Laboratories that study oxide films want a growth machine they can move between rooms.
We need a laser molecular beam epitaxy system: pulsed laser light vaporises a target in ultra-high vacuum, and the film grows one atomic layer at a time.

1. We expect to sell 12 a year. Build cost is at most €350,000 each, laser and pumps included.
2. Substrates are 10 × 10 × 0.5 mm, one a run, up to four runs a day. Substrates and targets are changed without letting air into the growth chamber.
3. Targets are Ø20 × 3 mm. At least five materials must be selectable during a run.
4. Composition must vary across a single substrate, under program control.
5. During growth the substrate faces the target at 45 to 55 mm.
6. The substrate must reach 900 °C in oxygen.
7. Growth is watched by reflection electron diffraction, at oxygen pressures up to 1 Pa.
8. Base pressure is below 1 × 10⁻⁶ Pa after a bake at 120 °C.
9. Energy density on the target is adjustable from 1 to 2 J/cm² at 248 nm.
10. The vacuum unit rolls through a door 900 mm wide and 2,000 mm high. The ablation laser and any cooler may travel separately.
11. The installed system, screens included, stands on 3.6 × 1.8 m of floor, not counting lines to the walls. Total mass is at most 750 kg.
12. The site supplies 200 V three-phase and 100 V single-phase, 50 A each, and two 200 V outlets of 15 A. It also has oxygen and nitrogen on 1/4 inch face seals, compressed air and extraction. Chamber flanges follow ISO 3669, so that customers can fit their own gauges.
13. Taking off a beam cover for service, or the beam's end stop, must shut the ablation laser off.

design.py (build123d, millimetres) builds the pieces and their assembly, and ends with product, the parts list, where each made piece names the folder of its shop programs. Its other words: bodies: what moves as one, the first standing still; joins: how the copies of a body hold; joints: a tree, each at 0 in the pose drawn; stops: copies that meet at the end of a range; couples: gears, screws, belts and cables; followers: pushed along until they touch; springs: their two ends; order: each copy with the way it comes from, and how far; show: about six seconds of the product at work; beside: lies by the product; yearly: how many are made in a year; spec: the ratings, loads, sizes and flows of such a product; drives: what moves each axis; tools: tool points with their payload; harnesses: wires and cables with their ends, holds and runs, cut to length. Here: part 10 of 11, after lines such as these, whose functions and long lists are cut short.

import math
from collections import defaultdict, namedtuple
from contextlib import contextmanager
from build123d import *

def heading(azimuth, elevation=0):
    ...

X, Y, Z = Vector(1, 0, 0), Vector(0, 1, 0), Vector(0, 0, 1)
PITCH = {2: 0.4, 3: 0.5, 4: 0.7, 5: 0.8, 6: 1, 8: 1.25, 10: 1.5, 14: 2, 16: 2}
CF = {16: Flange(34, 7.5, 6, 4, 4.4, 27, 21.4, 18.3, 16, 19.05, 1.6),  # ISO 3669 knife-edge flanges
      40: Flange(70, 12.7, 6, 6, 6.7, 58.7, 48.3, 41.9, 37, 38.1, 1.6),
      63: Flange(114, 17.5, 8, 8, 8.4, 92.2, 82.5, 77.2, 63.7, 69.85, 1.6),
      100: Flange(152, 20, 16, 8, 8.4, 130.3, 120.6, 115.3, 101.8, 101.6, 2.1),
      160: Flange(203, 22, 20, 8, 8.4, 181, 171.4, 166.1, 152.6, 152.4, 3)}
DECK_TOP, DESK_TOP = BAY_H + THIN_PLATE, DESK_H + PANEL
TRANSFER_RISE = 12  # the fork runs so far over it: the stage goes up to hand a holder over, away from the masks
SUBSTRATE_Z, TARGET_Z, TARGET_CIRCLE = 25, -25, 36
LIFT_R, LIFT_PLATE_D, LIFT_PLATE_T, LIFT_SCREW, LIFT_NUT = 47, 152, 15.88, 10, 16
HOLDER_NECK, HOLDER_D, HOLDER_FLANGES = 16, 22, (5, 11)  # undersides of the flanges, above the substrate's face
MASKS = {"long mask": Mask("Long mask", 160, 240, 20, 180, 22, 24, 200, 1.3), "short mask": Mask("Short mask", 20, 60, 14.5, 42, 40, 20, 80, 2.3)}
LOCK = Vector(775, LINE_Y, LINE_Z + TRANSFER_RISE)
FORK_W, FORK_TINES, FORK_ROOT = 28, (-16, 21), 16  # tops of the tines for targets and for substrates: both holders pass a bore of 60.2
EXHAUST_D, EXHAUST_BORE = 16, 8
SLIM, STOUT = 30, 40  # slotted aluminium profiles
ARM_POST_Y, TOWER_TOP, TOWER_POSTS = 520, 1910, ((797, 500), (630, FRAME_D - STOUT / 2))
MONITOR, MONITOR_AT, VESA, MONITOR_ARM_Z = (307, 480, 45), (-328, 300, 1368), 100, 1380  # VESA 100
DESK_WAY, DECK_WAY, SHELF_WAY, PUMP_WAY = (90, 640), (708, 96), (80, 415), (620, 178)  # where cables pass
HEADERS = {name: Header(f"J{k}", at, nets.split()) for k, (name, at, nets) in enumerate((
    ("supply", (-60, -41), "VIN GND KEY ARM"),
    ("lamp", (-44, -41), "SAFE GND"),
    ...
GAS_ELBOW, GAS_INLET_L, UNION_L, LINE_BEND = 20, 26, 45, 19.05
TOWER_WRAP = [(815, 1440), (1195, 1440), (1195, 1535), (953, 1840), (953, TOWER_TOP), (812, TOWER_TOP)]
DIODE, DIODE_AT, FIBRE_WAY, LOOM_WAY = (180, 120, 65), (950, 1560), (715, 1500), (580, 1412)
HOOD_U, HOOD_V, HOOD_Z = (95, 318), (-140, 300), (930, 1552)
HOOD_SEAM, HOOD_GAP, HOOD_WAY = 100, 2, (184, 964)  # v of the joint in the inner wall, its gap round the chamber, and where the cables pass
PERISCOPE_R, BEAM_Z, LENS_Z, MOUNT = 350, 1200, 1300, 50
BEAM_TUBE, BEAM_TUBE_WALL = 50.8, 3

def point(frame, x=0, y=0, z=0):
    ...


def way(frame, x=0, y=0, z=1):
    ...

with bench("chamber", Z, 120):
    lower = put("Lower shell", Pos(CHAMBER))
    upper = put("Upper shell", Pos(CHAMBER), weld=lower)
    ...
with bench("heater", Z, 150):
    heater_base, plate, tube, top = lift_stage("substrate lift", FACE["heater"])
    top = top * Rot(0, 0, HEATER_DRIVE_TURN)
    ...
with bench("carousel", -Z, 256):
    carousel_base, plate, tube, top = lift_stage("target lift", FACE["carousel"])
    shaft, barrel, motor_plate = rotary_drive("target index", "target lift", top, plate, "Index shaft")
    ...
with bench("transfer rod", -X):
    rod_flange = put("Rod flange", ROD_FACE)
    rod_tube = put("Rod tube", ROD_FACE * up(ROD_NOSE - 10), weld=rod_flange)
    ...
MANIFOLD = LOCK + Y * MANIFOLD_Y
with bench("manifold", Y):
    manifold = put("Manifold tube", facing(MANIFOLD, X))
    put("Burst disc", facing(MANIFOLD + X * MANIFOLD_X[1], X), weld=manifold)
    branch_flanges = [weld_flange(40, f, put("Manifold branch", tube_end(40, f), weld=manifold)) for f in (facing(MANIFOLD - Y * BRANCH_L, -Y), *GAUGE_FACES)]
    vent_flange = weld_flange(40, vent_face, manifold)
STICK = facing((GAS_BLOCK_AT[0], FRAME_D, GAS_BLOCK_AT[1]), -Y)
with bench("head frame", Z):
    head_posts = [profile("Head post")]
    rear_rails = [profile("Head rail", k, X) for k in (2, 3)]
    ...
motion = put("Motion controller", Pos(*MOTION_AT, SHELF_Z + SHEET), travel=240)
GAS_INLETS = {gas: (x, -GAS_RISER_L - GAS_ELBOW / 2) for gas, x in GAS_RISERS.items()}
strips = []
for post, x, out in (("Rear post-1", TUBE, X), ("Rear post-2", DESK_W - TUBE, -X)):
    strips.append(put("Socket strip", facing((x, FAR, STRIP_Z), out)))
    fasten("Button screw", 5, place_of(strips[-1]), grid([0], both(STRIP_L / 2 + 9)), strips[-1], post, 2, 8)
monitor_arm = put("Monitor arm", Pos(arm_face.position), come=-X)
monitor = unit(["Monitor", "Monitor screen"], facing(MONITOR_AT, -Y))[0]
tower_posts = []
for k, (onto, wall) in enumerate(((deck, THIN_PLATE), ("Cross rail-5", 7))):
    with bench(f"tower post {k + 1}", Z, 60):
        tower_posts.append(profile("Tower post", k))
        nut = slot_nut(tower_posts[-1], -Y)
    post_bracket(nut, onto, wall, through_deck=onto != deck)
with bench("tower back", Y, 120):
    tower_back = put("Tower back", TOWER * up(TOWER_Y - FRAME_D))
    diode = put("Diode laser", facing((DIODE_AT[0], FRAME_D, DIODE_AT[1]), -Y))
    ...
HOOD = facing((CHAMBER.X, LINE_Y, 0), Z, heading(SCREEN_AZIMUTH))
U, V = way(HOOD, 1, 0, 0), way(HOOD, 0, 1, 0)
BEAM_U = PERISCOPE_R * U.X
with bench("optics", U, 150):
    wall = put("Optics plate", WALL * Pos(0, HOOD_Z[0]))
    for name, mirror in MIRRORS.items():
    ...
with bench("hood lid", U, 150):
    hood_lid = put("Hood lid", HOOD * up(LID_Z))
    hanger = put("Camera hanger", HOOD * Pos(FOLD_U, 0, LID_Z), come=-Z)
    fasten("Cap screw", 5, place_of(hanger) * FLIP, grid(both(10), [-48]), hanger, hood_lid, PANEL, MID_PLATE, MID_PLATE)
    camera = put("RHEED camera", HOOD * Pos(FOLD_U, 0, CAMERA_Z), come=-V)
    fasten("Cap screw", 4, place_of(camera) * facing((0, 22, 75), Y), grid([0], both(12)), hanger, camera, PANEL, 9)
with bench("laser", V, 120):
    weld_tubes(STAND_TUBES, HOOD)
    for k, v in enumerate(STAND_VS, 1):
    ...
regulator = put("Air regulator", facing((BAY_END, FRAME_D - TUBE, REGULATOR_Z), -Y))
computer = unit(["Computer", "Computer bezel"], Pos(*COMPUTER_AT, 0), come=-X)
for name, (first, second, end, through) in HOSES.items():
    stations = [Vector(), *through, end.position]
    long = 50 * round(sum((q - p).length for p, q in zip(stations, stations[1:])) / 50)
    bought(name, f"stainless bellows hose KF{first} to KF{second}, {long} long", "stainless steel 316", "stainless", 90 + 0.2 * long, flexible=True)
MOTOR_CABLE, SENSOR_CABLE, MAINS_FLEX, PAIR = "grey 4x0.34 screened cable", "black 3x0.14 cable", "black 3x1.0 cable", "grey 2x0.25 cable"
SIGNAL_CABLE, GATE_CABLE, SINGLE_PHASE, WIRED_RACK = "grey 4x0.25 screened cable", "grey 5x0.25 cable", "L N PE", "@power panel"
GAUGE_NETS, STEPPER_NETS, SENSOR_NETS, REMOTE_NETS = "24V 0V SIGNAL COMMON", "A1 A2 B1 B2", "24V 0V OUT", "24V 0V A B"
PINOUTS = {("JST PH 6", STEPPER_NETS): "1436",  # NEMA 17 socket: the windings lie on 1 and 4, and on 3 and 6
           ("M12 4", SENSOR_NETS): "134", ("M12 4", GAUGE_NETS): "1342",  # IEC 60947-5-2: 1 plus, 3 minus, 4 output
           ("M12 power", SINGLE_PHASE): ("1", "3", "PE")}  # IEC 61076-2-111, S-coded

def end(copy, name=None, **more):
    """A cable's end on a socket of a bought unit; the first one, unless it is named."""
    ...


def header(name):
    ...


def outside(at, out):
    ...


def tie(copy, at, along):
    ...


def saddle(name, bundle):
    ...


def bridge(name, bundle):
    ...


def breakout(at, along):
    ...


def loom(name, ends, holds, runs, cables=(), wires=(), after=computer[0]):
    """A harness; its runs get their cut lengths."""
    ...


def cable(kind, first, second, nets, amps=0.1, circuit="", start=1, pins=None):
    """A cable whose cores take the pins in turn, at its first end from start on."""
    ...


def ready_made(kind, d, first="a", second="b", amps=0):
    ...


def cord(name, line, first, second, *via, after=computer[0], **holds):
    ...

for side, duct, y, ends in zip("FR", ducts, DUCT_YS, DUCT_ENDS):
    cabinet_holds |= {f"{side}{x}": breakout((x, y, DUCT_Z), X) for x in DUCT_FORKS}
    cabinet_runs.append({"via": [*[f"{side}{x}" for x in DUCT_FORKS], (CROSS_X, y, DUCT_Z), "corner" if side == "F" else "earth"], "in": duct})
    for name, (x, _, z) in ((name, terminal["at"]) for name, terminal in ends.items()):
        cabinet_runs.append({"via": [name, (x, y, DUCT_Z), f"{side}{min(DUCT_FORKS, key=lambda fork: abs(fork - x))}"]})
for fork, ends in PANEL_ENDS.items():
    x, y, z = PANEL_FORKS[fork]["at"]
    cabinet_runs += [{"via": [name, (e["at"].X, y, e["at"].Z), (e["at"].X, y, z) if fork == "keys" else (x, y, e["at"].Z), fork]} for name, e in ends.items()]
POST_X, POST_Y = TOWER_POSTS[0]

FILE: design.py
def links(table):
    """Ends and cables from rows of: what feeds it, the load, the cable, its nets (or the board's header that has them) and amps."""
    ends = {name + suffix: row[k] for name, row in table.items() for k, suffix in enumerate((" feed", ""))}
    lines = []
    for name, (*plugs, kind, nets, amps) in table.items():
        lines.append(cable(kind, name + " feed", name, nets or HEADERS[name].nets, amps, name * bool(nets)))
        for side, plug in enumerate(plugs, 1):
            for core, pin in zip(lines[-1]["cores"], PINOUTS.get((plug.get("by"), nets), ())):
                core[side] = pin
    return ends, lines


ends, cables = links({"cold cathode": (end("Gauge display-1", "cold cathode"), end("Cold cathode gauge-1"), SIGNAL_CABLE, GAUGE_NETS, 0.1),
                      "Pirani": (end("Gauge display-1", "Pirani"), end("Pirani gauge-1"), SIGNAL_CABLE, GAUGE_NETS, 0.1),
                      "vent": (header("vent"), end("Lock vent valve-1"), PAIR, None, 0.2)})
loom("Lock loom", ends, {"head": bridge("lock", 10), "manifold": tie(manifold, MANIFOLD + Vector(-120, CF[40].tube / 2 + 2.5, 0), X)},
     [["cold cathode feed", (432, 533, 1566), (399, 549, 1514), "head"], ["Pirani feed", (468, 499, 1507), (471, 519, 1483), "head"], ["vent feed", (460, 539, 1508), (493, 532, 1479), "head"],
      ["head", (585, 520, 1476), (648, 489, 1445), (625, 464, 1380), "cold cathode"], ["head", (587, 526, 1476), (675, 490, 1430), "Pirani"],
      ["head", (589, 532, 1476), (680, 530, 1400), (720, 520, 1162), (695, 490, 1090), "manifold", (560, 515, LOCK.Z), (520, 520, LOCK.Z), "vent"]], cables)

ends, cables = links({"turn": (end(motion, "turn"), end("Stepper motor-1"), MOTOR_CABLE, STEPPER_NETS, 1.7),
                      "turn home": (end(motion, "turn home"), end("Home sensor-1"), SENSOR_CABLE, SENSOR_NETS, 0.02),
                      "pyrometer": (end("Temperature controller-1", "input"), end(pyrometer), SIGNAL_CABLE, GAUGE_NETS, 0.1),
                      "ion gauge": (end("Gauge display-1", "ion gauge"), end("Ion gauge-1"), "black 4x0.5 screened cable", "FILAMENT_A FILAMENT_B GRID COLLECTOR", 2.5),
                      "manometer": (end("Gauge display-1", "manometer"), end("Capacitance gauge-1"), SIGNAL_CABLE, GAUGE_NETS, 0.2),
                      "lock gate": (header("lock gate"), end("Lock valve actuator-1"), "grey 7x0.25 cable", None, 0.1)})
loom("Heater loom", {**ends, "cooling": {**header("cooling"), "fitted_in_place": True}, "cut-out": end(cut_out), "flow": end(flow_switch, "lead")},
     {"shelf": bridge("turn", 11), "head": bridge("heater", 18), "skirt": bridge("skirt", 18), "wrap": bridge("wrap", 12)},
     [["turn feed", "shelf"], ["turn home feed", "shelf"], ["pyrometer feed", (255, 540, 1510), "shelf"], {"via": ["shelf", "head"], "cover": "ties"},
      ["ion gauge feed", (463, 546, 1560), (454, 578, 1499), "head"], ["manometer feed", (476, 540, 1552), (458, 577, 1501), "head"],
      ["lock gate feed", (398, 562, 1514), (447, 594, 1486), "head"], ["cooling", (378, 560, 1512), (425, 580, 1478), "head"],
      {"via": ["head", (585, 580, 1481), (700, 580, 1435), (TOWER_WRAP[-1][0], *LOOM_WAY), "skirt"], "cover": "grey spiral"},
      ["skirt", (965, 540, 1415), (975, 400, 1398), (945, 250, 1397), (912, 240, 1362), "lock gate"], ["skirt", (961, 544, 1401), (942, 470, 1350), (929, 427, 1315), "ion gauge"],
      ["skirt", (965, 600, 1380), (940, 660, 1295), "flow"], ["skirt", (960, 615, 1415), (935, 685, 1405), (925, 704, 1440), (925, 650, 1490), (925, 630, 1545), "cut-out"],
      {"via": ["skirt", "wrap"], "cover": "ties"}, ["wrap", (1130, 575, 1410), (1158, 555, 1350), "manometer"],
      ["wrap", (1100, 540, 1422), (1130, 460, 1470), (1120, 390, 1528), "turn"], ["wrap", (1115, 540, 1422), (1150, 450, 1500), (1152, 375, 1570), "turn home"],
      ["wrap", (1140, 545, 1422), (1215, 460, 1480), (1232, 380, 1548), "pyrometer"]],
     [*cables, cable(PAIR, "cooling", "cut-out", HEADERS["cooling"].nets[:2]), cable(PAIR, "cooling", "flow", HEADERS["cooling"].nets[2:], start=3)])

HOMES = {name: end(f"Home sensor-{n}") for n, name in enumerate(("index home", "long end", "long home", "short end", "short home"), 2)}
ends, cables = links({"index": (end(motion, "index"), end("Stepper motor-2"), MOTOR_CABLE, STEPPER_NETS, 1.7),
                      "spin": (end(motion, "spin"), end(spin_motor[0]), "grey 3x0.75 cable", SINGLE_PHASE, 0.1),
                      **{name: (end(motion, name), end(f"Mask motor-{n}"), "grey 4x0.2 screened cable", STEPPER_NETS, 1.7) for n, name in enumerate(MASKS, 1)},
                      "main gate": (header("main gate"), end("Main valve body-1"), GATE_CABLE, None, 0.1),
                      "hood": (header("hood"), end(hood_switch), "grey 4x0.25 cable", None, 0.1),
                      "dump": (header("dump"), end(dump_switch), "grey 4x0.25 cable", None, 0.1),
                      "laser": (header("laser"), end(laser[1], "interlock"), PAIR, None, 0.1)})
BEAM_TIES = {name: tie(beam_tube, point(HOOD, BEAM_U, v, BEAM_Z - BEAM_TUBE / 2 - 5), V) for name, v in (("beam", 500), ("spout", 880))}
loom("Carousel loom",
     {**ends, **HOMES, "homes": end(motion, "homes"), "trigger feed": end(motion, "trigger"), "trigger": end(laser[1], "trigger"), "camera feed": end(motion, "camera"), "camera": end(camera),
      "energy feed": end(motion, "energy"), "energy": end(energy_meter)},
     {"fan": bridge("fan", 21), "head": bridge("carousel", 23), "high": tie(tower_posts[0], (POST_X, POST_Y + 34, 1185), Z), "low": tie(tower_posts[0], (POST_X, POST_Y + 34, 900), Z),
      "root": saddle("root", 23), "tip": saddle("tip", 19), "seat": saddle("seat", 12), "floor": saddle("hood floor", 13), "lid": saddle("hood lid", 6), **BEAM_TIES},
     [*[[name, "fan"] for name in ("index feed", "spin feed", "long mask feed", "short mask feed", "homes", "trigger feed", "camera feed", "energy feed")],
      ["dump feed", (305, 580, 1525), (385, 620, 1500), "head"],
      ["hood feed", (338, 575, 1520), (400, 625, 1492), "head"], ["laser feed", (352, 572, 1518), (410, 622, 1488), "head"], ["main gate feed", (420, 570, 1520), (440, 625, 1485), "head"],
      {"via": ["fan", "head", (585, 638, 1484), (690, 625, 1440), (770, 580, 1290), "high", "low", (840, 529, 801), (937, 470, 768), "root", "tip"], "cover": "grey spiral"},
      ["root", (1065, 430, 720), (1050, 385, 600), (1090, 365, 535), "index"], ["root", (1081, 405, 712), (1026, 348, 581), (1105, 345, 415), "spin"],
      ["root", (1085, 425, 762), (1075, 385, 800), (1050, 375, 845), "dump"], ["root", (1075, 420, 755), (1040, 360, 745), (950, 325, 765), (925, 320, 820), "energy"],
      ["root", (1070, 420, 720), (1045, 355, 590), (1085, 320, 505), (1125, 308, 505), "index home"], ["tip", (1231, 454, 755), (1208, 503, 720), "main gate"],
      {"via": ["tip", (1257, 468, 803), (1306, 455, 855), "seat"], "cover": "ties"}, {"via": ["tip", (1240, 470, 810), (1262, 462, 890), point(HOOD, 30, HOOD_WAY[0] + 5, 965), point(HOOD, HOOD_U[0], *HOOD_WAY), "floor"], "cover": "ties"},
      ["seat", (1420, 480, 885), (1500, 650, 950), "long mask"], ["seat", (1430, 475, 885), (1540, 650, 990), (1545, 695, 1065), "long home"],
      ["seat", (1400, 450, 900), (1330, 490, 965), (1262, 455, 978), (1240, 433, 1005), (1262, 455, 1028), "long end"], {"via": ["seat", (1480, 450, 900), (1570, 440, 1090), "beam", "spout"], "cover": "ties"},
      ["spout", "trigger"], ["spout", "laser"],
      ["floor", (1430, 295, 965), "short mask"], ["floor", (1490, 295, 962), "hood"], ["floor", (1450, 255, 965), (1495, 275, 1040), "short home"],
      ["floor", (1380, 295, 959), (1345, 276, 972), (1288, 306, 1011), "short end"], ["floor", (1420, 245, 1000), (1415, 200, 1250), (1410, 170, 1480), "lid", (1337, 99, 1508), "camera"]],
     [*cables, *[cable(SENSOR_CABLE, "homes", name, SENSOR_NETS, 0.02, name, 3 * k + 1) for k, name in enumerate(HOMES)],
      *[ready_made("black coax RG58", 5, f"{name} feed", name, 0.1) for name in ("trigger", "energy")], ready_made("grey Cat6", 5.5, "camera feed", "camera", 0.1)])

# ---- Desk
SCREENS = {"screen": monitor, "desk screen": "Desk monitor-1"}
DESK_MAINS = {"computer": (computer[0], 4), **{name: (copy, 0.5) for name, copy in SCREENS.items()}}
DESK_DATA = {**{name: (end(copy, "video"), "black HDMI cable", 5.5) for name, copy in SCREENS.items()}, "network": (end(motion, "computer"), "white Cat6", 5.5),
             "keyboard": (end("Keyboard-1"), "black USB cable", 3.5), "mouse": (end("Mouse-1"), "black USB cable", 3)}
loom("Desk loom",
     {**{f"{name} outlet": end(strips[0], k) for k, name in enumerate(DESK_MAINS, 2)}, **{f"{name} mains": end(copy, "mains") for name, (copy, _) in DESK_MAINS.items()},
      **{name: row[0] for name, row in DESK_DATA.items()}, **{f"{name} port": end(computer[0], name) for name in DESK_DATA}, "rod": end(parked), "board": header("rod")},
     {"behind": breakout((-85, 730, 200), Y), **{name: saddle(f"desk {name}", 16) for name in ("foot", "top")},
      "desk": breakout((*DESK_WAY, DESK_TOP + 10), Z), **{name: tie(arm_post, (SLIM + 7, ARM_POST_Y, z), Z) for name, z in (("low", 1080), ("high", 1280))},
      "arm": tie(monitor_arm, (-140, 484, MONITOR_ARM_Z - 35), heading(30))},
     [*[[f"{name} port", "behind"] for name in DESK_DATA], ["computer mains", (-70, 680, 300), "behind"],
      {"via": ["behind", (-40, 815, 175), (50, 825, 170), (105, 750, 170), (85, 680, 195), "foot", "top", "desk"], "cover": "ties"},
      ["computer outlet", (181, 684, 630), (100, 638, 600), (28, 675, 490), "foot"], ["screen outlet", (181, 687, 676), (81, 640, 708), "top"], ["desk screen outlet", (182, 682, 708), (74, 641, 719), "top"],
      ["desk", (130, 600, 1005), (235, 500, 1008), "desk screen"], ["desk", (120, 595, 1000), (195, 510, 1008), "desk screen mains"],
      ["desk", (92, 605, 976), (100, 519, 947), (106, 400, 941), "keyboard"], ["desk", (100, 605, 972), (120, 520, 939), (135, 360, 936), (250, 315, 936), (410, 300, 936), (435, 220, 937), "mouse"],
      {"via": ["desk", (70, 590, 1010), "low", "high"], "cover": "ties"}, ["rod", (-20, 400, 1003), (35, 490, 1020), "low"],
      ["high", (30, 484, 1335), (-62, 470, 1342), "arm"], ["arm", (-225, 425, 1335), "screen"], ["arm", (-300, 460, 1325), (-400, 450, 1355), "screen mains"],
      ["high", (70, 442, 1392), (74, 412, 1455), (59, 396, 1552), "network"], ["high", (75, 445, 1390), (88, 415, 1452), (130, 400, 1472), (280, 400, 1463), (345, 420, 1495), (357, 443, 1505), "board"]],
     [*[cable(MAINS_FLEX, f"{name} outlet", f"{name} mains", SINGLE_PHASE, amps, "control") for name, (_, amps) in DESK_MAINS.items()],
      *[ready_made(kind, d, f"{name} port", name, 0.1) for name, (_, kind, d) in DESK_DATA.items()], cable(SENSOR_CABLE, "board", "rod", HEADERS["rod"].nets, 0.02)])

# ---- Water, air, exhaust, and the cords of what stands apart
WATER_HOSE, AIR_HOSE, EXHAUST_HOSE = (("black PU hose", d) for d in (8, 6, EXHAUST_D))
loom("Water hoses", {"flow": end("Chiller-1", "out"), "return": end("Chiller-1", "in"), "diode": end(diode, "in", after=flow_switch), "switch": end(flow_switch, "out")},
     {"floor": breakout((1750, 840, 9), X), "post": saddle("water", 14), "riser": breakout((930, 728, 1120), Z)},
     [["flow", (1860, 800, 120), "floor"], ["return", (1900, 820, 110), "floor"], {"via": ["floor", (1201, 830, 12), (999, 799, 67), (945, 745, 210), "post", "riser"], "cover": "ties"},
      ["riser", "switch"], ["riser", (905, 725, 1280), (917, 715, 1430), "diode"]],
     [ready_made(*WATER_HOSE, "flow", "diode"), ready_made(*WATER_HOSE, "switch", "return")])
cord("Water link", ready_made(*WATER_HOSE), end(diode, "out", after=flow_switch), end(flow_switch, "in"), (933, 716, 1435))
cord("Air inlet hose", ready_made(*AIR_HOSE), outside((800, 900, 3.5), -Y), end(regulator, "in"), (800, 760, 10), (800, 670, 120), (810, 669, 350))
loom("Air hoses", {**{f"{name} feed": end(regulator, name) for name in ("lock gate", "main gate")}, "lock gate": end("Lock valve actuator-1", "air"), "main gate": end("Main valve body-1", "air")},
     {name: tie(tower_posts[0], (POST_X + 24, POST_Y - 8, z), Z) for name, z in (("low", 760), ("high", 1190))},
     [["lock gate feed", (951, 601, 601), (903, 530, 683), "low", "high", (850, 420, 1318), (865, 300, 1397), (905, 250, 1372), "lock gate"],
      ["main gate feed", (1040, 665, 450), (1100, 640, 570), (1180, 540, 670), "main gate"]],
     [ready_made(*AIR_HOSE, f"{name} feed", name) for name in ("lock gate", "main gate")])
cord("Lock exhaust hose", ready_made(*EXHAUST_HOSE), end("Small mist filter-1"), outside((720, 900, 8.5), -Y),
     (1195, 52, 370), (1120, 55, 338), (1010, 62, 328), "post", (790, 110, 270), (735, 230, 100), (720, 400, 12), (720, 650, 8.5), post=saddle("lock exhaust", EXHAUST_D))
cord("Main exhaust hose", ready_made(*EXHAUST_HOSE), end("Large mist filter-1"), outside((760, 900, 8.5), -Y),
     "rail", (810, 205, 520), (790, 240, 300), (778, 290, 110), (765, 430, 12), (760, 650, 8.5), rail=saddle("main exhaust", EXHAUST_D))
cord("Laser mains cord", cable("black 3x1.5 cable", "a", "b", "L1 L2 PE", 7.5, "laser"), outside((2480, 1620, 4), -Y), end(laser[1], "mains"), (2490, 1500, 60), (2520, 1450, 500), (2525, 1450, 960))
LASER_GAS_HOSE = "grey stainless gas hose", 8
cord("Premix hose", ready_made(*LASER_GAS_HOSE), outside(point(HOOD, 370, 1960, 4.5), -V), end(laser[1], "premix"), *[point(HOOD, 370, v, z) for v, z in ((1840, 70), (1815, 500), (1810, 950))])
cord("Laser exhaust hose", ready_made(*LASER_GAS_HOSE), end(laser[1], "exhaust"), end("Halogen filter-1", "in"),
     *[point(HOOD, *spot) for spot in ((290, 1810, 960), (295, 1790, 700), (320, 1560, 540), (330, 1310, 530))])

cord("Filter exhaust hose", ready_made(*LASER_GAS_HOSE), end("Halogen filter-1", "out"), outside(point(HOOD, -125, 1880, 4.5), -V), point(HOOD, -65, 1235, 440), point(HOOD, -110, 1320, 90), point(HOOD, -125, 1550, 8))
cord("Chiller mains cord", cable("black 3x1.5 cable", "a", "b", "L1 L2 PE", 10, "chiller"), outside((1960, 770, 4), X), end("Chiller-1", "mains"), (2100, 770, 50))


# ======== Product
PICK_UP = TRANSFER_RISE + FORK_TINES[1] - HOLDER_FLANGES[0] - SUBSTRATE_Z  # the substrate lift's height when the holder meets the fork


def lifted(name, travel):
    return {name + " knob": -360 * travel / PITCH[LIFT_SCREW]}


def mate(copy, name, face):
    return [copy, name, face.position, way(face)]


def flow(gas, valve, outlet):
    """The lines take 1 bar; for venting, a regulator on the inlet holds the nitrogen at 0.2."""
    return {"of": gas, "bar": 1, "in": point(STICK, *GAS_INLETS[gas], 3 - GAS_INLET_L), "out": point(outlet, z=UNION_L / 2), "open": {valve: 360}, "shut": {valve: 0}, "bore": 4}


product = {
    "name": "Laser molecular beam epitaxy system",
    "yearly": 12,
